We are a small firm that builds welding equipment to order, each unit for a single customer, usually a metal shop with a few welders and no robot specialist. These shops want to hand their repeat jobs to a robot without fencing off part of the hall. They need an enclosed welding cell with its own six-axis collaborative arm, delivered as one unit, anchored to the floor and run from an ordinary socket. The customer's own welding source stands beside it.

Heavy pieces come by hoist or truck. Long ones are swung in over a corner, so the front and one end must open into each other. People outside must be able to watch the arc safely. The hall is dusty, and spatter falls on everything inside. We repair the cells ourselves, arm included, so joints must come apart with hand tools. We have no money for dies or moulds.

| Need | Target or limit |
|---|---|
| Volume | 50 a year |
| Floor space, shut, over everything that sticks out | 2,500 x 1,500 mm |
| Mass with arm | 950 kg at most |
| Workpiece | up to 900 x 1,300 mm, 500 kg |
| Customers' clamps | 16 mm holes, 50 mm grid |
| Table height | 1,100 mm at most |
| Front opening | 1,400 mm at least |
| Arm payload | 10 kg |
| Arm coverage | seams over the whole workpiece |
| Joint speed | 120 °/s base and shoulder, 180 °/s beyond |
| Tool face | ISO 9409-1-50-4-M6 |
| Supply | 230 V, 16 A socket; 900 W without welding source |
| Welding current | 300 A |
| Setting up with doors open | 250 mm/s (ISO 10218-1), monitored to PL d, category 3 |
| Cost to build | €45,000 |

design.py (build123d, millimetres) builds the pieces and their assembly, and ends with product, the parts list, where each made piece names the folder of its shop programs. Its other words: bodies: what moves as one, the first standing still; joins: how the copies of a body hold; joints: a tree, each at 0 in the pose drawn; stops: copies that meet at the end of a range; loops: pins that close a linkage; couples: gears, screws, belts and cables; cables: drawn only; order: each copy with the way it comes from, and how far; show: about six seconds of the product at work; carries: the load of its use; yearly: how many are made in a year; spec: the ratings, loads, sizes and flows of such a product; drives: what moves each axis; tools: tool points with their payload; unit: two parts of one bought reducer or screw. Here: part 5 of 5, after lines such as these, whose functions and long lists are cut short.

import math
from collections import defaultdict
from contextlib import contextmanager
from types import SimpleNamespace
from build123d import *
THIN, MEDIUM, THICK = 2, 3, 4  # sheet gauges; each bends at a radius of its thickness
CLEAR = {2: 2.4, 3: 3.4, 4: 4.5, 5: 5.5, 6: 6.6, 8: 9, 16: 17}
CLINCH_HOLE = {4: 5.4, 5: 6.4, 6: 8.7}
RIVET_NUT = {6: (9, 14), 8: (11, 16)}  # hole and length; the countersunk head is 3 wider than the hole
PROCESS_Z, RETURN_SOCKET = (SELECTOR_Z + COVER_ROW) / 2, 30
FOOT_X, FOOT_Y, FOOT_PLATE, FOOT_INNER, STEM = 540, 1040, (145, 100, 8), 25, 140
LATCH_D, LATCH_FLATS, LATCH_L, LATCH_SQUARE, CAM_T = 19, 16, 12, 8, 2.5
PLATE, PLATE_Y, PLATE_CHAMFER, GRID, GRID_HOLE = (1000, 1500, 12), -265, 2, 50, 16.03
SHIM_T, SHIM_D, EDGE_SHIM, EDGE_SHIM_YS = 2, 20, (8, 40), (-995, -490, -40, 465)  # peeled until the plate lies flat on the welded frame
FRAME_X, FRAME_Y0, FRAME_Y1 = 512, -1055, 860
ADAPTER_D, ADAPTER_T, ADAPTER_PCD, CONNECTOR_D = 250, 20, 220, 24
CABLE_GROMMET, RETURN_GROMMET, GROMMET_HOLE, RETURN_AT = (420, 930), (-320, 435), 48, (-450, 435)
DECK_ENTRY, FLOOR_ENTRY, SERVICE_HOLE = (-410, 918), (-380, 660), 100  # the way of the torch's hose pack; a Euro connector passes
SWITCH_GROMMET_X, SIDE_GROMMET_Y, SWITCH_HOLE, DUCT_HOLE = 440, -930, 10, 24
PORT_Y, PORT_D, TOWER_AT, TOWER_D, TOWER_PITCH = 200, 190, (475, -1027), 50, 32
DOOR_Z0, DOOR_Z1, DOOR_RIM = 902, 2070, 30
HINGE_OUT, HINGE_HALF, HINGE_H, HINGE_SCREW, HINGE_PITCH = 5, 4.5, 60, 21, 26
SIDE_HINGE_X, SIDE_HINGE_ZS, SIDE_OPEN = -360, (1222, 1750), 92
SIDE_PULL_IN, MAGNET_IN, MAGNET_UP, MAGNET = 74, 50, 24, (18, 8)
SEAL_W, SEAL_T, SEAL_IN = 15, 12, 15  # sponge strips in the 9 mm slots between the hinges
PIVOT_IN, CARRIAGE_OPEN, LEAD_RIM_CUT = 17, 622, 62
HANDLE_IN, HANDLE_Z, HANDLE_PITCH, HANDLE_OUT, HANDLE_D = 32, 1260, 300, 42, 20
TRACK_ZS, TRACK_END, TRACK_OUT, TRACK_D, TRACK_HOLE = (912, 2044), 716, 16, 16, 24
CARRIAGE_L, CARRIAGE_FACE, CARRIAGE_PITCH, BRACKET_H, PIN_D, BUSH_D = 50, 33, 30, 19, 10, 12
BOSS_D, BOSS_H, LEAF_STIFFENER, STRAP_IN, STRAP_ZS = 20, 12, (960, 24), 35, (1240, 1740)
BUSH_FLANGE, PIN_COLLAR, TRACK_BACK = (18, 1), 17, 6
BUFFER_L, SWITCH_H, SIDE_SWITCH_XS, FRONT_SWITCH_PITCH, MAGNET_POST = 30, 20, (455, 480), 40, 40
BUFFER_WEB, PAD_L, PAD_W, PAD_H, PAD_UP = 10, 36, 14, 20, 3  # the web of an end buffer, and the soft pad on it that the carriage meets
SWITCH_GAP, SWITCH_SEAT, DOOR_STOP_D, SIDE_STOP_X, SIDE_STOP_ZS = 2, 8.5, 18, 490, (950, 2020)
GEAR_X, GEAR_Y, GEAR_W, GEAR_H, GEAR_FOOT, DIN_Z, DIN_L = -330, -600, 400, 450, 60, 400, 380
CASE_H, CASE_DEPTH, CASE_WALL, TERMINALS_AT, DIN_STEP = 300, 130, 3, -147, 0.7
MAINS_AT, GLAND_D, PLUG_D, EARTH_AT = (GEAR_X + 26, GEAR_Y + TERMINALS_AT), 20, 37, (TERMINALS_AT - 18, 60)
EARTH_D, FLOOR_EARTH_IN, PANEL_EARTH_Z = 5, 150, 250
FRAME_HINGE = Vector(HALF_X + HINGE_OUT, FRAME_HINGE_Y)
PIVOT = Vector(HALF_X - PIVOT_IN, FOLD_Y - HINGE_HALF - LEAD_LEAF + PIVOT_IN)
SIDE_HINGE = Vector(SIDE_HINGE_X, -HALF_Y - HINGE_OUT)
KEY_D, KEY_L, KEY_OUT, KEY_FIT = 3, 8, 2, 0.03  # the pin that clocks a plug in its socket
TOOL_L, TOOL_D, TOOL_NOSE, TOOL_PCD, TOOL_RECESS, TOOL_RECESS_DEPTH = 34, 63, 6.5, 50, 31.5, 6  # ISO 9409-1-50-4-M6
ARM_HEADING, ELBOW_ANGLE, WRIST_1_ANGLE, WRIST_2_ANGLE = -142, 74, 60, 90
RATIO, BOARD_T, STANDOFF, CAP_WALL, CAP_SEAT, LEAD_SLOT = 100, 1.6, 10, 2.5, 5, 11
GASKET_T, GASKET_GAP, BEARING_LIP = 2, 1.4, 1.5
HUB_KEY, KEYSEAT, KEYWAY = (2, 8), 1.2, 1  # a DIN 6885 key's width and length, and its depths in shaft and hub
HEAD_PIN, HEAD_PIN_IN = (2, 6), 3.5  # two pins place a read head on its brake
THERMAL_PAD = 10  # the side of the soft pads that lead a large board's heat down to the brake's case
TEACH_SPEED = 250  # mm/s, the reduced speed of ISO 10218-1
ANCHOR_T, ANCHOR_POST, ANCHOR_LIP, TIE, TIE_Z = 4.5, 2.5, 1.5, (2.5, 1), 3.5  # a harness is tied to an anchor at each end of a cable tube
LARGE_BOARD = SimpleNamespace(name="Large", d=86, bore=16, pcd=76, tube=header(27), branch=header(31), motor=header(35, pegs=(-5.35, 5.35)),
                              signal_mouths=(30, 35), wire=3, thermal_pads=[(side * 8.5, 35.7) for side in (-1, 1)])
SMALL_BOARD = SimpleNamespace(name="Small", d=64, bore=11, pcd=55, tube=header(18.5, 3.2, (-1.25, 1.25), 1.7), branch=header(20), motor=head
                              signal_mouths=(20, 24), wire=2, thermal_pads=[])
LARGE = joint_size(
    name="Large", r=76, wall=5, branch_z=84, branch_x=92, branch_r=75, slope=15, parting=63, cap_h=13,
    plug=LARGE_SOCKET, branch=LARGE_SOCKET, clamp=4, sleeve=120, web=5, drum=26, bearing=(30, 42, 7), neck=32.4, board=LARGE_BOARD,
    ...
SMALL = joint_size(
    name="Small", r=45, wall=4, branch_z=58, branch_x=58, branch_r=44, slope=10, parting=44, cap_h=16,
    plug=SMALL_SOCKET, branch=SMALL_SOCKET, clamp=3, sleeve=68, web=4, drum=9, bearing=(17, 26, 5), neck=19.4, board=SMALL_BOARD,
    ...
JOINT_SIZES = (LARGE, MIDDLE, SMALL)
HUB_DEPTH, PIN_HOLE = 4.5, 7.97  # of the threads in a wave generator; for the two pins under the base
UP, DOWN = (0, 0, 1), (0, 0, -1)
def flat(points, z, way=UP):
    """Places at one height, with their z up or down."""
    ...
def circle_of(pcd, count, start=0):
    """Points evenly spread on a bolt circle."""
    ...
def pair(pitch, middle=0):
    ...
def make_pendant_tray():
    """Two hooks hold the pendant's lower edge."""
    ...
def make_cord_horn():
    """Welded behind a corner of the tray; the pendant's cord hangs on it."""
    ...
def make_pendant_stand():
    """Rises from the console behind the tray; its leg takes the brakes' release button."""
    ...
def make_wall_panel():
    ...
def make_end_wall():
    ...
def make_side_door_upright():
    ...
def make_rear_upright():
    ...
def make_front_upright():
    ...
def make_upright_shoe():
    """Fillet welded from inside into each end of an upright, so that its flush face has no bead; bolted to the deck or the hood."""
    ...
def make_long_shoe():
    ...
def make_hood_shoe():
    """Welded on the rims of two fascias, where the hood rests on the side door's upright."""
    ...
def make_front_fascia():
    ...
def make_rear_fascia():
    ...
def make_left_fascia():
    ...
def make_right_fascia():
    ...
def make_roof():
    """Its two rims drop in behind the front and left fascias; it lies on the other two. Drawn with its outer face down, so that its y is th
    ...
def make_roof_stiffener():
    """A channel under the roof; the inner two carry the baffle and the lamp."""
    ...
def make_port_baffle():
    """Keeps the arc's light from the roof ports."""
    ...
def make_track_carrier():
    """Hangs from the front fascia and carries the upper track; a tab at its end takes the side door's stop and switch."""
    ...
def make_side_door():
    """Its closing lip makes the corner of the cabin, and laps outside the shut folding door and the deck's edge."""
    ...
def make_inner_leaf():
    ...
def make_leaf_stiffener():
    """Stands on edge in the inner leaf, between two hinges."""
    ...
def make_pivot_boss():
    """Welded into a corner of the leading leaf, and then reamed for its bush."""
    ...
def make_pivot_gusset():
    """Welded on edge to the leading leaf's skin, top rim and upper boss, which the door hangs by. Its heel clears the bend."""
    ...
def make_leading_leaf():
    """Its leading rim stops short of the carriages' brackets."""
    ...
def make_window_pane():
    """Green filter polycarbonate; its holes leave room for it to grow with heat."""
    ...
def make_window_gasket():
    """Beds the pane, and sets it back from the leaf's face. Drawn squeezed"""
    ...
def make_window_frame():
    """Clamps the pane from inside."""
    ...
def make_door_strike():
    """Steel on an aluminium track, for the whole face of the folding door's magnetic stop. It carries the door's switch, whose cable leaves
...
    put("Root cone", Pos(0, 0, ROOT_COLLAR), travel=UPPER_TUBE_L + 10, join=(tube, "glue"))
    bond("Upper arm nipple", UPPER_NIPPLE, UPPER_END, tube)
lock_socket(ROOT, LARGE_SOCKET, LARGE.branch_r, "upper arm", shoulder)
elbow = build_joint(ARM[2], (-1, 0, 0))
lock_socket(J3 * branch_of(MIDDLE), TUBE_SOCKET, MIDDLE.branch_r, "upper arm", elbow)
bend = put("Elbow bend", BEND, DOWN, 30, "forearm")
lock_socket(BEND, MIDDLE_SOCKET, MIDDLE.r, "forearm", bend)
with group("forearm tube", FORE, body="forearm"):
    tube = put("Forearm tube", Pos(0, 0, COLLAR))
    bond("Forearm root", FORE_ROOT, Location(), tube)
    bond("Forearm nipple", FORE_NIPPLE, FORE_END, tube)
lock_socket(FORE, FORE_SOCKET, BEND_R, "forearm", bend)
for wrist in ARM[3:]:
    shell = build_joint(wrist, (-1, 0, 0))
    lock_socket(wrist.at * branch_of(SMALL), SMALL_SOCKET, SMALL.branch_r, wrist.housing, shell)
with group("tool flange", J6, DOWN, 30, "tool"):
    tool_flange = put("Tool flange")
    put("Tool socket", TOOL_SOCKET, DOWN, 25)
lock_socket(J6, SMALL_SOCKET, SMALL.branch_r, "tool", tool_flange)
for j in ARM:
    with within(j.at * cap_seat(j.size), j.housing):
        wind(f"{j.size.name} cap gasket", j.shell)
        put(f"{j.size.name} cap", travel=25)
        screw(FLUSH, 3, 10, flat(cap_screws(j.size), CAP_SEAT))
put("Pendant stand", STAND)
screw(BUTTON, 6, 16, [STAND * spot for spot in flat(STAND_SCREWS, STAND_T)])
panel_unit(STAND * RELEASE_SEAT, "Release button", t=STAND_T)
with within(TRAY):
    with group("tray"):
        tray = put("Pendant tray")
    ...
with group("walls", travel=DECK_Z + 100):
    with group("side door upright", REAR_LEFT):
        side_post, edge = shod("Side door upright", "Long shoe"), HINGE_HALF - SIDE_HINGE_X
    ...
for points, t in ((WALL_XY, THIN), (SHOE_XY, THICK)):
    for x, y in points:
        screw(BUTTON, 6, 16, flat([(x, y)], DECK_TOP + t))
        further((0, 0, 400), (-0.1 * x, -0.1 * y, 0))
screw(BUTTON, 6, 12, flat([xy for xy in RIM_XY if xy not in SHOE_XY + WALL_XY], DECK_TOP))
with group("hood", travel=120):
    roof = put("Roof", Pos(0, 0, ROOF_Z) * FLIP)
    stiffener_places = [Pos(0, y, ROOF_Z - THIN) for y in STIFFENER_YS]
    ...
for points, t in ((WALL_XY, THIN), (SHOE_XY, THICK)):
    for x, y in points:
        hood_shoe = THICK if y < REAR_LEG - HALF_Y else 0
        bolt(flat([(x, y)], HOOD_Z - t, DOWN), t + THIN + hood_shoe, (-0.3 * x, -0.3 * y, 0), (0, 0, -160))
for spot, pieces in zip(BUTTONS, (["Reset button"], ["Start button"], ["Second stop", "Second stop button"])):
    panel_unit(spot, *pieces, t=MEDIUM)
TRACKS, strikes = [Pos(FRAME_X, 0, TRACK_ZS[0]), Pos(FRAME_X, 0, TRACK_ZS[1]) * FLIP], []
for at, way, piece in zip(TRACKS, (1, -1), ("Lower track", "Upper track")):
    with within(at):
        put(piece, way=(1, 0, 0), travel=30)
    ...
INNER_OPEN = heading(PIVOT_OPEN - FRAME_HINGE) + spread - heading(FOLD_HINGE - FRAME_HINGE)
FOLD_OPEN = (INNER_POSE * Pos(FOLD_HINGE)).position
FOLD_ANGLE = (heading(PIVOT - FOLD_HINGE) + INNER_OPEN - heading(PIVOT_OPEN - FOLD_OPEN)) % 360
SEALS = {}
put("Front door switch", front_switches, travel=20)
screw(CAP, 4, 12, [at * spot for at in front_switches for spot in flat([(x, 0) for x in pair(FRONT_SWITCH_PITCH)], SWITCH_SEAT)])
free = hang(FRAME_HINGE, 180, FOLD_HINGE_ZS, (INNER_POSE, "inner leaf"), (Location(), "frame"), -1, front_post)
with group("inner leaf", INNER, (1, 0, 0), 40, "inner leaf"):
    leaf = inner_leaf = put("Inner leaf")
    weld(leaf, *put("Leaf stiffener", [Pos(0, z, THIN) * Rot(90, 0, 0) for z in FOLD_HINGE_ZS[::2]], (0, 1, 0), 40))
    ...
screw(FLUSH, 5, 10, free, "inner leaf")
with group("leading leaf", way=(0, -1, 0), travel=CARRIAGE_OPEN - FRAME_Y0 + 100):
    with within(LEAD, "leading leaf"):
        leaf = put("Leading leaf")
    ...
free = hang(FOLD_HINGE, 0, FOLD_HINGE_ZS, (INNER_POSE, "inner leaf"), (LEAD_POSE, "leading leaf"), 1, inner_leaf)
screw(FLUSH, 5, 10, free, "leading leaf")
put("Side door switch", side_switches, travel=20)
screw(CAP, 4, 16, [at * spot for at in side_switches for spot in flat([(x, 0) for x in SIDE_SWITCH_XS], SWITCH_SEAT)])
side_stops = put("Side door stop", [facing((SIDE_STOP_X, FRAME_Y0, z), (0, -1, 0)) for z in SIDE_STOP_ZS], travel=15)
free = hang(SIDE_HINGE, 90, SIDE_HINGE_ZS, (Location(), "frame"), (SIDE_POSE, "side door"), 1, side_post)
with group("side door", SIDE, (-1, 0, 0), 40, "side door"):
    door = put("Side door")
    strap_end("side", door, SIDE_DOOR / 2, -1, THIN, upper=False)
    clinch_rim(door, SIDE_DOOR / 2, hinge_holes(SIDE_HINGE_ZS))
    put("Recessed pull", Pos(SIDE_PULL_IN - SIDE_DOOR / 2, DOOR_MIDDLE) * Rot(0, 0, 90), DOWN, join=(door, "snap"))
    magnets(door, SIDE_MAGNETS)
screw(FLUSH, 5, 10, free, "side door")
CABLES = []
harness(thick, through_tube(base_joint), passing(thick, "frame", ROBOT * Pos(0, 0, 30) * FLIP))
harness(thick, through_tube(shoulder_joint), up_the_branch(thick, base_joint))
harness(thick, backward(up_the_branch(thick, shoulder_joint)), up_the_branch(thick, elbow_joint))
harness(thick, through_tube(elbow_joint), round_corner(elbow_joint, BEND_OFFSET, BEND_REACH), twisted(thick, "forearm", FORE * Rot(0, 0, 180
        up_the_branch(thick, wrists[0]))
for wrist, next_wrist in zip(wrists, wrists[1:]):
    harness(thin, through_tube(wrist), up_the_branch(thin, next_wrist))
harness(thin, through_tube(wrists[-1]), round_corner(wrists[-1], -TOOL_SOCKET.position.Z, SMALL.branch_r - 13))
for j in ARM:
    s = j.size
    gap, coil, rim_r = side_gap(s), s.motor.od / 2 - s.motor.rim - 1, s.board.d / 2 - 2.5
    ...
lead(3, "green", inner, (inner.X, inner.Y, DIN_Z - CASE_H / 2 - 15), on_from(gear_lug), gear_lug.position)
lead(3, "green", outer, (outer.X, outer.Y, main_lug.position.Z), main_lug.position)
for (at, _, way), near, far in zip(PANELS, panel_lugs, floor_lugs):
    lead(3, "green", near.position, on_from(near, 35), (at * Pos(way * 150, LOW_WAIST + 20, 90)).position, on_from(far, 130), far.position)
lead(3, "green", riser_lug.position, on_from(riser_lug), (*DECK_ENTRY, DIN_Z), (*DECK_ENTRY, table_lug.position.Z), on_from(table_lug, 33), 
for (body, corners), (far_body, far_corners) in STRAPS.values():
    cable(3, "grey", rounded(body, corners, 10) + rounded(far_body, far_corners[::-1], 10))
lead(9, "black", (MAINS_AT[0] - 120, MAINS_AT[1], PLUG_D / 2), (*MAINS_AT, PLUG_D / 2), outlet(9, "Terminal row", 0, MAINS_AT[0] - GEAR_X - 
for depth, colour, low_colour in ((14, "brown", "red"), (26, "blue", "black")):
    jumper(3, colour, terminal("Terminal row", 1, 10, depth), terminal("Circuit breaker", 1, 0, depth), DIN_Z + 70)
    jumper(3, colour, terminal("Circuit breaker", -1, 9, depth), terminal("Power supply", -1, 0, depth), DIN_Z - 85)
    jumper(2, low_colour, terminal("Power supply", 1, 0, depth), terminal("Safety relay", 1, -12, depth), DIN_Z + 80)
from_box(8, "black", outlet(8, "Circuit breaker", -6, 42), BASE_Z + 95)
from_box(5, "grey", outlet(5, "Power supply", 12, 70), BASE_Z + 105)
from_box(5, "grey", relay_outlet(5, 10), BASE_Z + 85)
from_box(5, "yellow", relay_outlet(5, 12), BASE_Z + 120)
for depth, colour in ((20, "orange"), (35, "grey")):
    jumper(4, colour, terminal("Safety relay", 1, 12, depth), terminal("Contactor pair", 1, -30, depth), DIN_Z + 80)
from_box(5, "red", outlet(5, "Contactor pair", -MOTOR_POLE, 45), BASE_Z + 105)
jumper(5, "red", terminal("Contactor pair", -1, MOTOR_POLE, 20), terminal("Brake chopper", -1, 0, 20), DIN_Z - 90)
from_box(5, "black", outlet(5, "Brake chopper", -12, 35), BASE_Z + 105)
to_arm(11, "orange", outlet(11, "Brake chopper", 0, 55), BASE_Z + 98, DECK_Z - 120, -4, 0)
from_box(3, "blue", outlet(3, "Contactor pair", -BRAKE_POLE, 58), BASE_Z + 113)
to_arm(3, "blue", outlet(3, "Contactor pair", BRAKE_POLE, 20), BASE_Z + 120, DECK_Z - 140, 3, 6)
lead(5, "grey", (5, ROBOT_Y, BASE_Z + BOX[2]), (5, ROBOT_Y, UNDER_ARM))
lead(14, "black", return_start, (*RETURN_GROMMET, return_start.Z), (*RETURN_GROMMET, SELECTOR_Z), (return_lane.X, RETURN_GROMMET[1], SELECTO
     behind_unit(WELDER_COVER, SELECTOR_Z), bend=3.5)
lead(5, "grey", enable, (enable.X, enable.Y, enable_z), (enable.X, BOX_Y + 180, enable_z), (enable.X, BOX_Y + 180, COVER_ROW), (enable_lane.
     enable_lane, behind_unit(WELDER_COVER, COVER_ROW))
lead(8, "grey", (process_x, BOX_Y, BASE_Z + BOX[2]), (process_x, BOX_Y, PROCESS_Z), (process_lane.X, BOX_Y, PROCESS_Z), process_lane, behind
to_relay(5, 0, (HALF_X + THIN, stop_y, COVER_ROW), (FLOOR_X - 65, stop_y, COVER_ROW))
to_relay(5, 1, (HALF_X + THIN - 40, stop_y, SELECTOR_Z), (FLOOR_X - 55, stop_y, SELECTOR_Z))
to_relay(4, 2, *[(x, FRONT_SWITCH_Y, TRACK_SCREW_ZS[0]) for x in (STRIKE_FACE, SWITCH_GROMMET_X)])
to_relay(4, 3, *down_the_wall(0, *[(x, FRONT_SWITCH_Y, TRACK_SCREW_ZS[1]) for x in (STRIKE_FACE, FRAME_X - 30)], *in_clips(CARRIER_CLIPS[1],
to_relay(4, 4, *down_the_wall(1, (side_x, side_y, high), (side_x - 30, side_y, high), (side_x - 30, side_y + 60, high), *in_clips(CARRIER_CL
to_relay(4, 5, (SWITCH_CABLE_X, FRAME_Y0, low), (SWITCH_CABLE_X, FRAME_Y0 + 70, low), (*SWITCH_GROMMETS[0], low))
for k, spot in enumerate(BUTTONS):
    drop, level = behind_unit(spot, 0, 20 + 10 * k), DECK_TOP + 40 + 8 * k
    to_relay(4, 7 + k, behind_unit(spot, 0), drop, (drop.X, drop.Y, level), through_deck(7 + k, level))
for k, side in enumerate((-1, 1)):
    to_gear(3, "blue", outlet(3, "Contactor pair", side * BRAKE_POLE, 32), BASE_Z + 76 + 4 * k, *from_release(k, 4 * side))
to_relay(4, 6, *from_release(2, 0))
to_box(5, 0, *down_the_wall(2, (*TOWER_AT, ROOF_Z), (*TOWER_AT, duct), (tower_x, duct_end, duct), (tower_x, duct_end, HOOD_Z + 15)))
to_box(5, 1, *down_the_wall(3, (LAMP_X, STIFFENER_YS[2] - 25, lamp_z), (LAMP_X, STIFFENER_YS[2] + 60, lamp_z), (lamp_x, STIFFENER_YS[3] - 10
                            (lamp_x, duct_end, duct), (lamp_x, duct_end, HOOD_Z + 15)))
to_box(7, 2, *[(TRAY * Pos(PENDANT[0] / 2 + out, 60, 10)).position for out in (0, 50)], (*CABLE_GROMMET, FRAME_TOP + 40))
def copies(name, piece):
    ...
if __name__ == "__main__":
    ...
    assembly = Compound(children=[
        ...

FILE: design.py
        *copies("Middle cap", make_middle_cap()),  # Middle cap
        *copies("Flush screw M4x16", make_screw(FLUSH, 4, 16)),  # Flush screw M4x16
        *copies("Band 110", make_band(*BANDS["Band 110"])),  # Band 110
        *copies("Elbow bend", make_elbow_bend()),  # Elbow bend
        *copies("Band 118", make_band(*BANDS["Band 118"])),  # Band 118
        *copies("Forearm tube", make_forearm_tube()),  # Forearm tube
        *copies("Forearm root", make_forearm_root()),  # Forearm root
        *copies("Forearm nipple", make_forearm_nipple()),  # Forearm nipple
        *copies("Flush screw M3x12", make_screw(FLUSH, 3, 12)),  # Flush screw M3x12
        *copies("Band 92", make_band(*BANDS["Band 92"])),  # Band 92
        *copies("Small housing", make_small_housing()),  # Small housing
        *copies("Small wave generator", make_wave_generator(SMALL)),  # Small wave generator
        *copies("Small reducer output", make_reducer_output(SMALL)),  # Small reducer output
        *copies("Small reducer", make_reducer_housing(SMALL)),  # Small reducer
        *copies("Small rotor shaft", make_small_rotor_shaft()),  # Small rotor shaft
        *copies("Small tube bearing inner", make_bearing_ring(SMALL.tube_bearing, inner=True)),  # Small tube bearing inner
        *copies("Small tube bearing outer", make_bearing_ring(SMALL.tube_bearing, inner=False)),  # Small tube bearing outer
        *copies("Cap screw M3x12", make_screw(CAP, 3, 12)),  # Cap screw M3x12
        *copies("Small rotor", make_rotor(SMALL)),  # Small rotor
        *copies("Small bearing inner", make_bearing_ring(SMALL.bearing, inner=True)),  # Small bearing inner
        *copies("Small bearing outer", make_bearing_ring(SMALL.bearing, inner=False)),  # Small bearing outer
        *copies("Small wave washer", make_wave_washer(SMALL)),  # Small wave washer
        *copies("Small motor housing", make_small_motor_housing()),  # Small motor housing
        *copies("Small stator", make_stator(SMALL)),  # Small stator
        *copies("Small brake hub", make_brake_hub(SMALL)),  # Small brake hub
        *copies("Small brake", make_brake(SMALL)),  # Small brake
        *copies("Small motor ring", make_motor_ring(SMALL)),  # Small motor ring
        *copies("Small read head", make_read_head(SMALL)),  # Small read head
        *copies("Small output flange", make_small_output_flange()),  # Small output flange
        *copies("Small cable tube", make_small_cable_tube()),  # Small cable tube
        *copies("Small seal", make_seal(SMALL)),  # Small seal
        *copies("Cap screw M3x8", make_screw(CAP, 3, 8)),  # Cap screw M3x8
        *copies("Small output ring", make_output_ring(SMALL)),  # Small output ring
        *copies("Small drive board", make_small_drive_board()),  # Small drive board
        *copies("Small board anchor", make_small_board_anchor()),  # Small board anchor
        *copies("Cable tie 2", make_cable_tie(SMALL_BOARD.wire)),  # Cable tie 2
        *copies("Small flange anchor", make_small_flange_anchor()),  # Small flange anchor
        *copies("Small cap gasket", make_cap_gasket(SMALL)),  # Small cap gasket
        *copies("Small cap", make_small_cap()),  # Small cap
        *copies("Band 88", make_band(*BANDS["Band 88"])),  # Band 88
        *copies("Tool flange", make_tool_flange()),  # Tool flange
        *copies("Tool socket", make_tool_socket()),  # Tool socket
        *copies("Pendant stand", make_pendant_stand()),  # Pendant stand
        *copies("Button screw M6x16", make_screw(BUTTON, 6, 16)),  # Button screw M6x16
        *copies("Release button", make_panel_unit()),  # Release button
        *copies("Pendant tray", make_pendant_tray()),  # Pendant tray
        *copies("Cord horn", make_cord_horn()),  # Cord horn
        *copies("Button screw M4x10", make_screw(BUTTON, 4, 10)),  # Button screw M4x10
        *copies("Teach pendant", make_pendant()),  # Teach pendant
        *copies("Pendant stop", make_pendant_stop()),  # Pendant stop
        *copies("Side door upright", make_side_door_upright()),  # Side door upright
        *copies("Long shoe", make_long_shoe()),  # Long shoe
        *copies("Rear upright", make_rear_upright()),  # Rear upright
        *copies("Upright shoe", make_upright_shoe()),  # Upright shoe
        *copies("Front upright", make_front_upright()),  # Front upright
        *copies("Wall panel", make_wall_panel()),  # Wall panel
        *copies("Button screw M6x12", make_screw(BUTTON, 6, 12)),  # Button screw M6x12
        *copies("Lock nut M6", make_lock_nut(6, 10, 5.2, 7)),  # Lock nut M6
        *copies("End wall", make_end_wall()),  # End wall
        *copies("P-clip", make_p_clip()),  # P-clip
        *copies("Roof", make_roof()),  # Roof
        *copies("Roof stiffener", make_roof_stiffener()),  # Roof stiffener
        *copies("Clinch nut M4", make_clinch_nut(4, 7.9, 2)),  # Clinch nut M4
        *copies("Front fascia", make_front_fascia()),  # Front fascia
        *copies("Rear fascia", make_rear_fascia()),  # Rear fascia
        *copies("Left fascia", make_left_fascia()),  # Left fascia
        *copies("Right fascia", make_right_fascia()),  # Right fascia
        *copies("Hood shoe", make_hood_shoe()),  # Hood shoe
        *copies("Hood grommet", make_grommet(DUCT_HOLE, THIN)),  # Hood grommet
        *copies("Port collar", make_port_collar()),  # Port collar
        *copies("Port baffle", make_port_baffle()),  # Port baffle
        *copies("Lamp", make_lamp()),  # Lamp
        *copies("Tower blue lamp", make_tower_tier(TOWER_LENS)),  # Tower blue lamp
        *copies("Tower green lamp", make_tower_tier(TOWER_LENS)),  # Tower green lamp
        *copies("Tower white lamp", make_tower_tier(TOWER_LENS)),  # Tower white lamp
        *copies("Tower red lamp", make_tower_tier(TOWER_LENS)),  # Tower red lamp
        *copies("Tower base", make_tower_base()),  # Tower base
        *copies("Tower ring", make_tower_tier(TOWER_RING)),  # Tower ring
        *copies("Tower sounder", make_tower_tier(TOWER_CAP)),  # Tower sounder
        *copies("Track carrier", make_track_carrier()),  # Track carrier
        *copies("Cable clip", make_cable_clip()),  # Cable clip
        *copies("Button screw M6x20", make_screw(BUTTON, 6, 20)),  # Button screw M6x20
        *copies("Reset button", make_panel_unit()),  # Reset button
        *copies("Start button", make_panel_unit()),  # Start button
        *copies("Second stop", make_stop_collar()),  # Second stop
        *copies("Second stop button", make_stop_button(2)),  # Second stop button
        *copies("Lower track", make_track(1)),  # Lower track
        *copies("Flush screw M6x20", make_screw(FLUSH, 6, 20)),  # Flush screw M6x20
        *copies("Door strike", make_door_strike()),  # Door strike
        *copies("Button screw M6x25", make_screw(BUTTON, 6, 25)),  # Button screw M6x25
        *copies("Buffer", make_buffer()),  # Buffer
        *copies("Buffer pad", make_buffer_pad()),  # Buffer pad
        *copies("Button screw M6x40", make_screw(BUTTON, 6, 40)),  # Button screw M6x40
        *copies("Upper track", make_track(-1)),  # Upper track
        *copies("Flush screw M6x16", make_screw(FLUSH, 6, 16)),  # Flush screw M6x16
        *copies("Button screw M6x35", make_screw(BUTTON, 6, 35)),  # Button screw M6x35
        *copies("Front door switch", make_front_door_switch()),  # Front door switch
        *copies("Cap screw M4x12", make_screw(CAP, 4, 12)),  # Cap screw M4x12
        *copies("Hinge wing", make_hinge_half(1)),  # Hinge wing
        *copies("Hinge leaf", make_hinge_half(-1)),  # Hinge leaf
        *copies("Flush screw M5x10", make_screw(FLUSH, 5, 10)),  # Flush screw M5x10
        *copies("Door seal 88", make_door_seal(SEALS["Door seal 88"])),  # Door seal 88
        *copies("Door seal 400", make_door_seal(SEALS["Door seal 400"])),  # Door seal 400
        *copies("Door seal 100", make_door_seal(SEALS["Door seal 100"])),  # Door seal 100
        *copies("Door seal 290", make_door_seal(SEALS["Door seal 290"])),  # Door seal 290
        *copies("Door seal 468", make_door_seal(SEALS["Door seal 468"])),  # Door seal 468
        *copies("Inner leaf", make_inner_leaf()),  # Inner leaf
        *copies("Leaf stiffener", make_leaf_stiffener()),  # Leaf stiffener
        *copies("Window stud", make_rod(4, 0, 20)),  # Window stud
        *copies("Window gasket", make_window_gasket()),  # Window gasket
        *copies("Window pane", make_window_pane()),  # Window pane
        *copies("Window frame", make_window_frame()),  # Window frame
        *copies("Lock nut M4", make_lock_nut(4, 7, 3.2, 5)),  # Lock nut M4
        *copies("Magnet stud", make_rod(4, 0, 8)),  # Magnet stud
        *copies("Magnet post", make_standoff(4, 7, MAGNET_POST)),  # Magnet post
        *copies("Door magnet", make_door_magnet()),  # Door magnet
        *copies("Stop stud", make_rod(6, 0, 12)),  # Stop stud
        *copies("Front door stop", make_front_door_stop()),  # Front door stop
        *copies("Leading leaf", make_leading_leaf()),  # Leading leaf
        *copies("Pivot boss", make_pivot_boss()),  # Pivot boss
        *copies("Pivot gusset", make_pivot_gusset()),  # Pivot gusset
        *copies("Bow handle", make_bow_handle()),  # Bow handle
        *copies("Pivot bush", make_bush()),  # Pivot bush
        *copies("Carriage", make_carriage()),  # Carriage
        *copies("Pivot bracket", make_pivot_bracket()),  # Pivot bracket
        *copies("Button screw M5x10", make_screw(BUTTON, 5, 10)),  # Button screw M5x10
        *copies("Lower pivot pin", make_lower_pivot_pin()),  # Lower pivot pin
        *copies("Upper pivot pin", make_upper_pivot_pin()),  # Upper pivot pin
        *copies("Side door switch", make_side_door_switch()),  # Side door switch
        *copies("Cap screw M4x16", make_screw(CAP, 4, 16)),  # Cap screw M4x16
        *copies("Side door stop", make_side_door_stop()),  # Side door stop
        *copies("Side door", make_side_door()),  # Side door
    ])

# ---------------------------------------------------------------- product

GREY, INSIDE, BLACK, WHITE, ZINC = "#c2c2be paint", "#6e6e6d paint", "#141414 paint", "#e6e6e4 paint", "zinc steel"
BLACK_PLASTIC, WHITE_PLASTIC = "#1c1c1c plastic", "#e6e6e4 plastic"
S235, SHEET, ALUMINIUM = "mild steel S235", "steel DC01", "aluminium 6061-T6"
PIECES = {}


def made(material, finish, *names, **words):
    for name in names:
        PIECES[name] = {"folder": name.lower().replace(" ", "_"), "material": material, "finish": finish, **words}


def bought(name, what, material=None, finish=None, grams=None, **words):
    given = {"bought": what, "material": material, "finish": finish, "grams": grams, **words}
    PIECES[name] = {key: value for key, value in given.items() if value}


def thread(d, start, end, male=False, pitch=None):
    return {"male": male, "d": d, "pitch": pitch or PITCH[d], "from": xyz(start), "to": xyz(end)}


def tapped(spots, d, depth):
    return [thread(d, spot.position, (spot * Pos(0, 0, -depth)).position) for spot in spots]


made(S235, GREY, "Corner post", "Middle post", "Long top rail", "Short top rail", "Long bottom rail", "Short bottom rail", "Floor bearer", "Floor", "Gear plate",
     "Corner bracket", "Middle bracket", "Upright shoe", "Long shoe", "Hood shoe", "Leaf stiffener", "Pivot boss", "Pivot gusset")
made(SHEET, GREY, "Long panel", "End panel", "Post cover", "Switch plate", "Welder plate", "Front fascia", "Rear fascia", "Left fascia", "Right fascia",
     "Roof", "Roof stiffener", "Side door", "Inner leaf", "Leading leaf", "Window frame")
made(SHEET, GREY, "Wall panel", "End wall", inside=INSIDE)
made(S235, GREY, "Side door upright", "Rear upright", "Front upright", inside=INSIDE)
made(S235, BLACK, "Deck", "Front tube", "Rear tube", "End tube", "Cross tube", "Spine tube", "Console", "Console closer", "Pendant stand", "Track carrier")
made(SHEET, BLACK, "Port baffle", "Hatch cover")
made(S235, WHITE, "Pendant tray", "Cord horn")
made(S235, ZINC, "Foot plate", "Pivot bracket", "Corner nut bar", "Middle nut bar")
made(S235, "blackened steel", "Middle foot plate", "Door strike")
made("stainless steel 303", "stainless steel", "Lower pivot pin", "Upper pivot pin")
made("PC", "clear #58c818", "Window pane")
made("rubber EPDM", "#d4d4d2 plastic", "Window gasket")
made(ALUMINIUM, "#55585a paint", "Adapter plate")
made(ALUMINIUM, "#c6c9d4 paint", "Robot base")
made(ALUMINIUM, "#9a9a9a paint", "Upper arm root")
made(ALUMINIUM, "#55585a paint", "Forearm root")
made(ALUMINIUM, "aluminium", "Upper arm nipple", "Forearm nipple")
made(ALUMINIUM, WHITE, "Upper arm tube", "Forearm tube", "Tool flange")
made("aluminium A356", WHITE, "Elbow bend")
made("PETG", WHITE_PLASTIC, "Root cone")
for b in (LARGE_BOARD, SMALL_BOARD):
    made("FR4", "green", f"{b.name} drive board")
    made("ASA", WHITE_PLASTIC, f"{b.name} board anchor")
    bought(f"Cable tie {b.wire}", f"cable tie {TIE[0]} x 100, nylon, 80 N", "PA6", BLACK_PLASTIC, 0.3, flexible=True)

for s in JOINT_SIZES:
    n, g, m, b = s.name, s.gear, s.motor, s.brake
    made("aluminium A356", WHITE, f"{n} housing")
    made("ASA", WHITE_PLASTIC, f"{n} cap", f"{n} flange anchor")
    made(ALUMINIUM, "aluminium", f"{n} output flange", f"{n} motor housing", f"{n} cable tube")
    made("aluminium 7075-T6", "aluminium", f"{n} rotor shaft")
    torques = "{} N m at 2000 rpm, {} N m average, {} N m peak".format(*g.torques)
    what = f"strain wave reducer, {g.series} hollow unit {g.size} with crossed roller bearing, {RATIO} to 1, {torques}, bore {g.bore}"
    bought(f"{n} reducer", what, "alloy steel", "grey steel", g.grams[0])
    bought(f"{n} reducer output", what, "bearing steel", "bright steel", g.grams[1], threads=tapped(flat(circle_of(g.out_pcd, 12), 0, DOWN), g.out_screw, g.out_depth))
    bought(f"{n} wave generator", what, "alloy steel", "bright steel", g.grams[2], threads=tapped(flat(circle_of(g.hub_pcd, 6), g.end), g.hub_screw, HUB_DEPTH))
    what = f"frameless servo motor {m.od} x {m.stack}, 48 V, {m.torque} N m at {m.amps} A and {m.rpm} rpm"
    bought(f"{n} stator", what, "laminated silicon steel", "copper", m.grams[0])
    bought(f"{n} rotor", what, "steel ring with neodymium magnets", "nickel", m.grams[1])
    for ring in ("inner", "outer"):
        for name, sizes in (("bearing", s.bearing), ("tube bearing", s.tube_bearing)):
            bought(f"{n} {name} {ring}", "thin section ball bearing {} x {} x {}".format(*sizes), "bearing steel", "bright steel")
    w = s.washer
    bought(f"{n} wave washer", f"wave spring washer {w.od} x {w.bore} x {w.t}, {w.free} high when free, {w.newtons} N at {w.high}", "spring steel", "bright steel", flexible=True)
    what = f"hollow spring-applied brake {b.torque} N m, 48 V 8 W, {b.d} h7 x {b.h}, with pin holes for two read heads"
    bought(f"{n} brake", what, "steel", "blackened steel", b.grams,
           threads=tapped(flat(circle_of(s.board.pcd, 3, 60), b.h), 3, 7) + tapped(for_both_heads(head_screws(s), b.h), 2, 5.5))
    bought(f"{n} brake hub", f"square hub for a spring-applied brake, bore {s.bearing[0]} H7, keyway {HUB_KEY[0]} x {KEYWAY}", "steel", "bright steel")
    for name, kind, bore, (z0, z1) in (("motor ring", "magnetic", s.bearing[0], MOTOR_RING), ("output ring", "absolute magnetic", s.ring_bore, OUTPUT_RING)):
        bought(f"{n} {name}", f"{kind} encoder ring {s.ring_d}, bond-on, bore {bore:g} H7", "steel", "black", threads=tapped(puller_threads(s, z1), 2, z1 - z0))
    bought(f"{n} read head", f"two-track encoder read head 3.3 V 30 mA, SPI with checksum, 17 bits, for rings of {s.ring_d}, gap 0.1 to 0.5", "PBT", "blue plastic", 5)
    bought(f"{n} seal", f"rotary lip ring {s.gear.od}", "rubber NBR", "black rubber")
    bought(f"{n} cap gasket", f"self-adhesive foam tape {CAP_WALL} x {GASKET_T}, {n.lower()} length", "foam", "#d4d4d2 plastic")

for name, (standard, d, length) in SCREWS.items():
    bought(name, f"{standard} M{d}x{length}", finish="blackened steel" if name in ("Flush screw M6x20", "Button screw M6x25", "Flush screw M8x25") else ZINC)
for name, (r, k) in BANDS.items():
    bought(name, f"self-adhesive sealing band {2 * r} x {k.depth - 3}", "TPE", WHITE_PLASTIC)
for name, length in SEALS.items():
    bought(name, f"self-adhesive flame-retardant EPDM sponge strip {SEAL_W} x {SEAL_T}, soft (ASTM D1056 2A0, under 14 kPa at 25%), {length:g} long", "foam", "#c2c2be plastic")
bought("Fixture plate", "welding table plate, system 16, {1} x {0} x {2}, milled flat to 0.1 a metre and plasma-nitrided, which conducts".format(*PLATE), "steel", "blackened steel")
bought("Ring shim", f"laminated peel shim {CLEAR[8]} x {SHIM_D} x {SHIM_T}, layers of 0.05", "stainless steel", "stainless steel")
bought("Edge shim", "self-adhesive laminated peel shim {} x {} x {}, layers of 0.05".format(*EDGE_SHIM, SHIM_T), "stainless steel", "stainless steel")
bought("Nut M16", "ISO4032 M16")
for d in (4, 5, 6, 8):
    bought(f"Lock nut M{d}", f"ISO10511 M{d}")
for d in CLINCH_HOLE:
    bought(f"Clinch nut M{d}", f"CLINCH M{d}")
for d, (_, length) in RIVET_NUT.items():
    bought(f"Rivet nut M{d}", f"blind rivet nut M{d}, countersunk head, sheet 3.5-6", "steel", ZINC, threads=[thread(d, (0, 0, -7), (0, 0, -length))])
bought("Window stud", "STUD M4x20", finish=GREY)
bought("Earth stud", f"STUD M{EARTH_D}x12", finish=GREY)
bought("Weld stud", "weld stud M5 x 12, ISO 13918 PT, steel 4.8, copper plated", S235, "copper plated steel", threads=[thread(5, (0, 0, 2), (0, 0, 12), male=True)])
bought("Earth lug", "bare crimp ring terminal M5, 2.5 mm2", "copper", "nickel")
bought("Return lug", "tubular cable lug M8, 50 mm2, for the welding return", "copper", "nickel")
bought("P-clip", "cushioned loop clamp 12 x 15, M6", "steel", "black rubber", 12)
bought("Cable clip", "self-adhesive cable clip 16 x 16, cable 4", "PA6", BLACK_PLASTIC)
bought("Foot stem", f"ROD M16x{STEM}")
bought("Base pin", "ISO2338 8x20")
bought("Key pin", f"ISO2338 {KEY_D}x{KEY_L}")
bought("Head pin", "ISO2338 {}x{}".format(*HEAD_PIN))
bought("Thermal pad", f"self-adhesive thermal pad {THERMAL_PAD} x {THERMAL_PAD} x {STANDOFF + 1}, soft and insulating, 6 W/mK", "silicone", "grey plastic", 3.5)
bought("Hub key", "parallel key DIN6885 A {0} x {0} x {1}, steel C45".format(*HUB_KEY))
for name, d, length, material, finish in (("Standoff", 3, STANDOFF, "brass", "brass"), ("Magnet post", 4, MAGNET_POST, "steel", ZINC)):
    bought(name, f"hexagon standoff M{d} x {length}, male and female", material, finish,
           threads=[thread(d, (0, 0, 0), (0, 0, -6), male=True), thread(d, (0, 0, length), (0, 0, length - 2 * d))])
bought("Levelling foot", "levelling foot 70, M16, 10 kN", "steel", ZINC, 450, threads=[thread(16, (0, 0, 22), (0, 0, STEM), male=True)])
what = f"quarter-turn latch for a {LATCH_D} x {LATCH_FLATS} hole, slotted insert, 90 degree stops"
for name in ("Latch", "Tab latch"):
    bought(name, what, "zinc", BLACK, 30, threads=[thread(LATCH_D, (0, 0, 0), (0, 0, LATCH_L), male=True, pitch=1)])
bought("Latch insert", what, "zinc", BLACK, 16, threads=tapped([INSERT_END], 6, 12))
bought("Latch nut", f"panel nut M{LATCH_D}x1", "steel", ZINC, threads=[thread(LATCH_D, (0, 0, 0), (0, 0, 4), pitch=1)])
bought("Latch cam", f"clamping cam 46 for a quarter-turn latch, grip {THIN + THICK}", "steel", ZINC)
bought("Recessed pull", "snap-in recessed pull 96 x 38", "ABS", BLACK_PLASTIC)
for name, finish, grams in (("Stop box", "#e8e8e8 plastic", 90), ("Stop lid", "#f2e600 plastic", 60), ("Stop button", "#e60f0f plastic", 45)):
    bought(name, "emergency stop station, two break contacts, 24 V 3 A", "PC", finish, grams)
what = "emergency stop button 22 mm, two break contacts, 24 V 3 A, with sealed rear cover"
bought("Second stop", what, "PA6", "#f2e600 plastic", 45, threads=[thread(22, (0, 0, 0), (0, 0, -40), male=True, pitch=1)])
bought("Second stop button", what, "PC", "#e60f0f plastic", 25)
for name, what, finish in (("Selector", "key selector switch 22 mm, teach and run, two channels, 24 V 3 A", BLACK_PLASTIC),
                           ("Start button", "push button 22 mm, one make contact, 24 V 3 A, with sealed rear cover", "#22a845 plastic"),
                           ("Reset button", "push button 22 mm, one make contact, 24 V 3 A, with sealed rear cover", "#2f62e8 plastic"),
                           ("Release button", "guarded hold-to-run push button 22 mm, two make contacts, 48 V 3 A, with sealed rear cover", BLACK_PLASTIC),
                           ("Process socket", "keyed and screened panel socket 22 mm, 12 poles, 24 V 2 A", BLACK_PLASTIC),
                           ("Enable socket", "keyed panel socket 22 mm, 4 poles, 24 V 4 A", BLACK_PLASTIC)):
    bought(name, what, "PA6", finish, 45, threads=[thread(22, (0, 0, 0), (0, 0, -40), male=True, pitch=1)])
bought("Return socket", "insulated welding panel socket 35-50, 315 A", "PA6", BLACK_PLASTIC, 120, threads=[thread(RETURN_SOCKET, (0, 0, 0), (0, 0, -40), male=True, pitch=1.5)])
bought("Return socket nut", f"panel nut M{RETURN_SOCKET}x1.5", "PA6", BLACK_PLASTIC, threads=[thread(RETURN_SOCKET, (0, 0, 0), (0, 0, 5), pitch=1.5)])
bought("Selector nut", "panel nut M22x1", "PA6", BLACK_PLASTIC, threads=[thread(22, (0, 0, 0), (0, 0, 5), pitch=1)])
for name, hole in (("Grommet", GROMMET_HOLE), ("Hood grommet", DUCT_HOLE), ("Small grommet", SWITCH_HOLE)):
    bought(name, f"rubber grommet for a {hole} hole", "rubber EPDM", "black rubber")
for name, t in (("Service grommet", THICK), ("Floor grommet", MEDIUM)):
    bought(name, f"split rubber grommet for a {SERVICE_HOLE} hole in {t} mm sheet", "rubber EPDM", "black rubber")
bought("Cable gland", "cable gland M20 x 1.5, cable 7 to 13 mm", "PA6", "grey plastic", 13, threads=[thread(GLAND_D, (0, 0, 0), (0, 0, -10), male=True, pitch=1.5)])
bought("Mains plug", "mains plug CEE 7/7, 16 A, with earth", "PVC", BLACK_PLASTIC, 50)
bought("Gland nut", "lock nut M20 x 1.5 for a cable gland", "PA6", "grey plastic", 2, threads=[thread(GLAND_D, (0, 0, 0), (0, 0, 6), pitch=1.5)])
bought("Control box", "robot control box, 230 V and 24 V in; 48 V 15 A with soft start and settable power cap, and 48 V 2 A out on one 0 V; 24 V 2 A out to pendant and lamps; "
       "with isolated digital and analogue process I/O, fuses, fan and safety inputs; with a two-channel safety controller, PL d category 3 (ISO 13849-1), "
       f"which monitors the reduced speed of {TEACH_SPEED} mm/s from both encoder channels of each joint, and has two tested safe outputs", "steel", "#6b6e73 paint", 12000)
what = f"enclosure {GEAR_W} x {CASE_H} x {CASE_DEPTH}, IP54, with sealed lid and membrane cable entries"
bought("Gear case", what, "PC", "#c8cac8 plastic", threads=tapped(LID_SCREWS, 4, 12))
bought("Gear lid", what, "PC", "#c8cac8 plastic")
bought("DIN rail", f"DIN rail 35 x 7.5 x {DIN_L}", "steel", ZINC)
bought("Terminal row", "row of DIN rail terminals 4 mm2 with earth terminal, 32 A", "PA6", "grey plastic", 110)
bought("Circuit breaker", "two-pole circuit breaker C16, 230 V", "PA6", WHITE_PLASTIC, 220)
bought("Power supply", "DIN rail power supply 230 V to 24 V 5 A, with fuse", "aluminium", "aluminium", 600)
bought("Safety relay", "configurable two-channel safety relay 24 V, 24 inputs, with monitored reset, instant and delayed outputs, and two safe outputs for the mode", "PA6", "yellow plastic", 300)
bought("Contactor pair", "two safety contactors in series, two poles and a mirror contact each, 24 V coils, 48 V 32 A", "PA6", "grey plastic", 900)
bought("Brake chopper", "DIN rail brake chopper with resistor, 48 V, clamps at 54 V, 25 A, 500 J a stop", "aluminium", "aluminium", 500)
bought("Base connector", "keyed bulkhead connector M24, 48 V 30 A and five signal poles", "brass", "nickel", 90,
       threads=[thread(CONNECTOR_D, (0, 0, -ADAPTER_T), (0, 0, 14 - ADAPTER_T), male=True, pitch=1.5)])
bought("Tool socket", f"keyed rear-mount tool socket M8 x {TOOL_SOCKET_PITCH}, 5 poles, 48 V and bus, with a 2 A fuse in its lead", "brass", "nickel", 6,
       threads=[thread(8, (0, 0, 2.5), (0, 0, -10.3), male=True, pitch=TOOL_SOCKET_PITCH)])
what = "teach pendant 12 inch with emergency stop and three-position enabling switch, both on two channels, 24 V 15 W"
bought("Teach pendant", what, "ABS", "#dcdde2 plastic", 1600)
bought("Pendant stop", what, "PC", "#e60f0f plastic", 25)
what = "signal tower 50 mm, four lamps and sounder, 24 V 6 W"
bought("Tower base", what, "PC", "#f4f4f4 plastic", 40, threads=tapped(flat([(x, 0) for x in pair(TOWER_PITCH)], 0, DOWN), 4, 12))
for name, colour in (("ring", "#111111"), ("sounder", "#111111"), ("blue lamp", "#2f62e8"), ("green lamp", "#22d845"), ("white lamp", "#f6f6f6"), ("red lamp", "#e60f14")):
    bought(f"Tower {name}", what, "PC", f"{colour} plastic", 25)
bought("Lamp", "LED machine lamp 24 V 20 W", "aluminium", "white", 600)
bought("Port collar", f"duct collar {PORT_D}", "steel", BLACK)
for level in ("Lower", "Upper"):
    bought(f"{level} track", f"round-track guide rail, size {TRACK_D}, {level.lower()} drilling", "aluminium", "#3a3b3d paint")
bought("Carriage", f"roller carriage with polymer liner, size {TRACK_D}", "zinc", "#bdbdbd paint", 130, threads=tapped(CARRIAGE_SCREWS, 5, 7.5))
what = f"end buffer for a guide rail, with a cellular polyurethane pad, 16.7 N/mm, stroke {PAD_L // 2}, 2.7 J"
bought("Buffer", what, "PA6", BLACK_PLASTIC)
bought("Buffer pad", what, "rubber PU", "black rubber")
bought("Pivot bush", f"flanged composite bush {PIN_D} x {BUSH_D} x {BOSS_H}, flange {BUSH_FLANGE[0]}", "mild steel strip with sintered bronze and PTFE lining", "tin-plated steel")
for name in ("Hinge wing", "Hinge leaf"):
    bought(name, f"butt hinge {HINGE_H} x 64, die-cast", "zinc", "#222222 paint")
bought("Bow handle", f"bow handle {HANDLE_PITCH}, M6", "aluminium", "#222222 paint", threads=tapped(flat([(0, y) for y in pair(HANDLE_PITCH)], 0), 6, 14))
bought("Door magnet", "coded magnet {} x {} for a door switch, M4".format(*MAGNET), "neodymium in a steel pot", "#ffffff plastic", 12, threads=[thread(4, (0, 0, 0), (0, 0, MAGNET[1] - 1))])
bought("Magnet stud", "STUD M4x8", finish=GREY)
bought("Side door switch", "non-contact safety switch 24 V, two channels, surely on at 5 mm and off at 15 mm, long", "PBT", BLACK_PLASTIC, 110)
bought("Front door switch", "non-contact safety switch 24 V, two channels, surely on at 5 mm and off at 15 mm, rear cable", "PBT", BLACK_PLASTIC, 40)
bought("Stop stud", "STUD M6x12", finish=GREY)
bought("Side door stop", f"magnetic door stop {DOOR_STOP_D} x {SIDE_STOP_L} with rubber face, 30 N, M6", "aluminium", BLACK, 30, threads=[thread(6, (0, 0, 0), (0, 0, -10), male=True)])
# On their strikes the two front stops hold the folding door with 64 N m; its seals push it open with 14 N m at most
bought("Front door stop", f"magnetic door stop {DOOR_STOP_D} x {FRONT_STOP_L} with rubber face, 40 N, M6", "aluminium", BLACK, 55, threads=[thread(6, (0, 0, 0), (0, 0, 12))])


def hinge(name, on, moves, at, axis=UP, **words):
    return {"name": name, "type": "hinge", "on": on, "moves": moves, "at": xyz(at), "axis": list(axis), **words}


JOINTS = [
    hinge("side door", "frame", "side door", SIDE_HINGE, DOWN, range=[-SIDE_OPEN, 180 - SIDE_OPEN]),
    hinge("folding door", "frame", "inner leaf", FRAME_HINGE, range=[-INNER_OPEN, 0]),
    hinge("fold", "inner leaf", "leading leaf", FOLD_OPEN, range=[0, FOLD_ANGLE]),
    {"name": "door travel", "type": "slide", "on": "frame", "moves": "carriages", "at": [FRAME_X + TRACK_OUT, CARRIAGE_OPEN, TRACK_ZS[0]], "axis": [0, 1, 0],
     "range": [PIVOT.Y - CARRIAGE_OPEN - 1, 0]},
]
# The controller allows the elbow 360 each way; its range here is what the links allow, counted from the straight arm
ELBOW_LIMIT = 167
for j in ARM:
    on, moves = (j.output, j.housing) if j.size is LARGE else (j.housing, j.output)
    straight = 180 - ELBOW_ANGLE
    limits = [straight - ELBOW_LIMIT, straight + ELBOW_LIMIT] if j.name == "elbow" else [-360, 360]
    JOINTS.append(hinge(j.name, on, moves, j.at.position, pointing(j.at), range=limits))
    JOINTS.append(hinge(j.rotor, j.housing, j.rotor, j.at.position, pointing(j.at)))

SEAM = [(-10, -33, 22, 93, 0, 0), (-8, -49, 25, 96, -26, 45), (-16, -71, 74, 100, -29, 90), (-39, -67, 70, 88, 24, 180), (-40, -47, 23, 82, 30, 225), (0,) * 6]
SHOW = [{"move": {j.name: angle for j, angle in zip(ARM, pose)}, "seconds": 0.9} for pose in SEAM]
SHOW += [{"move": {"side door": -SIDE_OPEN, "folding door": -INNER_OPEN}, "seconds": 1.6}]

product = {
    "name": "Enclosed cobot welding cell",
    "yearly": 50,
    "pieces": PIECES,
    "bodies": dict(BODIES),
    "joins": JOINS,
    "joints": JOINTS,
    "loops": [{"between": ["leading leaf", "carriages"], "at": [PIVOT.X, CARRIAGE_OPEN, DOOR_Z0], "axis": list(UP)}],
    "stops": [
        {"joint": "side door", "at": -SIDE_OPEN, "between": [door, side_stops[0]]},
        {"joint": "folding door", "at": -INNER_OPEN, "between": [front_stops[0], strikes[0]]},
        {"joint": "folding door", "at": 0, "between": ["Carriage-1", "Buffer pad-1"]},
    ],
    "couples": [{"follows": j.rotor, "drive": j.name, "ratio": RATIO if j.size is LARGE else -RATIO, "between": j.gearing, "unit": True} for j in ARM],
    # rated and peak take 4.2 and 5.1 N m of the large motor, 2.1 and 2.3 of the middle, 0.37 and 0.83 of the small. Each motor is wound for its joint's top speed.
    # The control box caps the motors' power at 540 W and keeps the tool under 1 m/s, for which the shoulder takes 312 W at full load.
    "drives": [{"joint": j.name, "by": j.motor, "rated": j.size.rated, "peak": j.size.peak, "speed": j.size.speed, "brake": True} for j in ARM],
    "tools": [{"on": tool_flange, "at": xyz((J6 * Pos(0, 0, -TOOL_L)).position), "payload_kg": 10}],

    # Rails
    #   230 V 16 A: plug, gland, terminal row, circuit breaker; from there to the power supply and the control box
    #   earth: a stud on the gear plate, the floor, the table, each panel and each door; the bolted faces of cabinet, cabin and arm are masked, and conduct
    #   24 V 5 A: power supply to the safety relay, which feeds the door switches, the buttons and the contactors' coils (1 A),
    #     and to the control box, which feeds the pendant, the tower, the lamp and the process line (2 A)
    #   0 V of the three 48 V rails, never switched: control box, brake chopper, base connector, then the black wires from board to board
    #   motors, 48 V 15 A: control box, both contactors in series, brake chopper, base connector, then board to board on the power plugs (2 x 0.75 mm2 a pole);
    #     the box raises it softly once the contactors have closed; each wrist board has a 7 A fuse at its inlet, which guards the 0.5 mm2 wires up to the tool socket
    #   brakes, 48 V 1 A: control box, a pole of their own in both contactors or the release button, base connector, two cores of the signal cable; the motors can't feed it
    #   logic, 48 V 1 A: control box, never switched, one core of the signal cable; each board makes 12 V of it for its gate drivers, and of that a separate 3.3 V for each channel
    #   welding return, 300 A: the plate's nitrided face, the lug under it, 50 mm2, insulated socket at the rear
    # Process line, from the control box's isolated I/O to the process socket, 12 cores
    #   out: arc on, gas, wire forward, wire back, and 0 to 10 V for current and for voltage; in: arc established, source ready; 24 V and three returns
    # Each of the six joints, on its own drive board
    #   motor: three-phase bridge, three leads to the motor plug (rated and peak: 23 and 28 A base and shoulder, 17 and 19 A elbow, 4 and 9 A wrists)
    #   brake: two low-side switches in series, one for each channel, with a diode; two cores to the brake plug; it closes when its rail is cut, whatever the board does
    #   encoders: two read heads, each of which reads the motor's ring and the output's, with six cores to a plug of its own
    #   channel A: the first head and the drive's controller; channel B: the second head and a second processor; each has its own regulator, clock and bus transceiver,
    #     and the gate drivers run only while both allow it
    #   commands and safety telegrams: RS-485 pair from the control box, in the signal cable
    # Reduced speed, 250 mm/s, monitored on two channels (ISO 10218-1; PL d, category 3 of ISO 13849-1)
    #   every 4 ms each channel of each joint sends its two angles, with address, counter and checksum, and compares them with the other channel's
    #   the control box's safety controller works out the speed of tool and elbow twice, one processor from channel A and one from B, and each renews its channel's permit
    #   it trips at 245 mm/s, if angles differ by 0.5 degrees, or if two telegrams fail; in teach the arm is driven at 225 mm/s at most
    #   within 12 ms either channel alone shuts the gate drivers and cuts the brakes' current; the box's two safe outputs open, and the relay drops both contactors without delay
    #   the limit is lifted only while both of the relay's mode outputs are on: selector at run, and doors shut; after a stop they fall with the contactors, at the end of the ramp
    #   each reset tries both channels' ways of switching off
    # Stop circuit, on two channels of the safety relay; each stop opens the two contacts of the welding source's enable socket at once
    #   both stop buttons in series, the pendant's through the control box, and two switches on each door: the arm ramps down, and after 0.5 s
    #     the relay drops both contactors and the brakes close, whatever the boards report; so the arm is without drive power whenever the table is loaded
    #   reset button: the relay's monitored reset, which needs the mirror contacts of both contactors closed and starts nothing; start button: runs the cycle after that
    #   key selector: run or teach; in teach the pendant's enabling switch stands in for the doors, without the arc, while both safe outputs of the speed monitor are on;
    #     it drops the contactors when let go or pressed through
    #   release button: while it is held it feeds the brakes' rail alone, both channels free the one joint chosen on the pendant, and it can be pushed away, damped by its shorted motor
    "cables": CABLES,
    "order": ORDER,
    "show": SHOW,
    "carries": [{"on": ["Fixture plate-1"], "newtons": 5000}],
    "spec": {"grams": 830000, "volts": 230, "watts": 900, "mates": [[tool_flange, "PCD 50"]]},
}
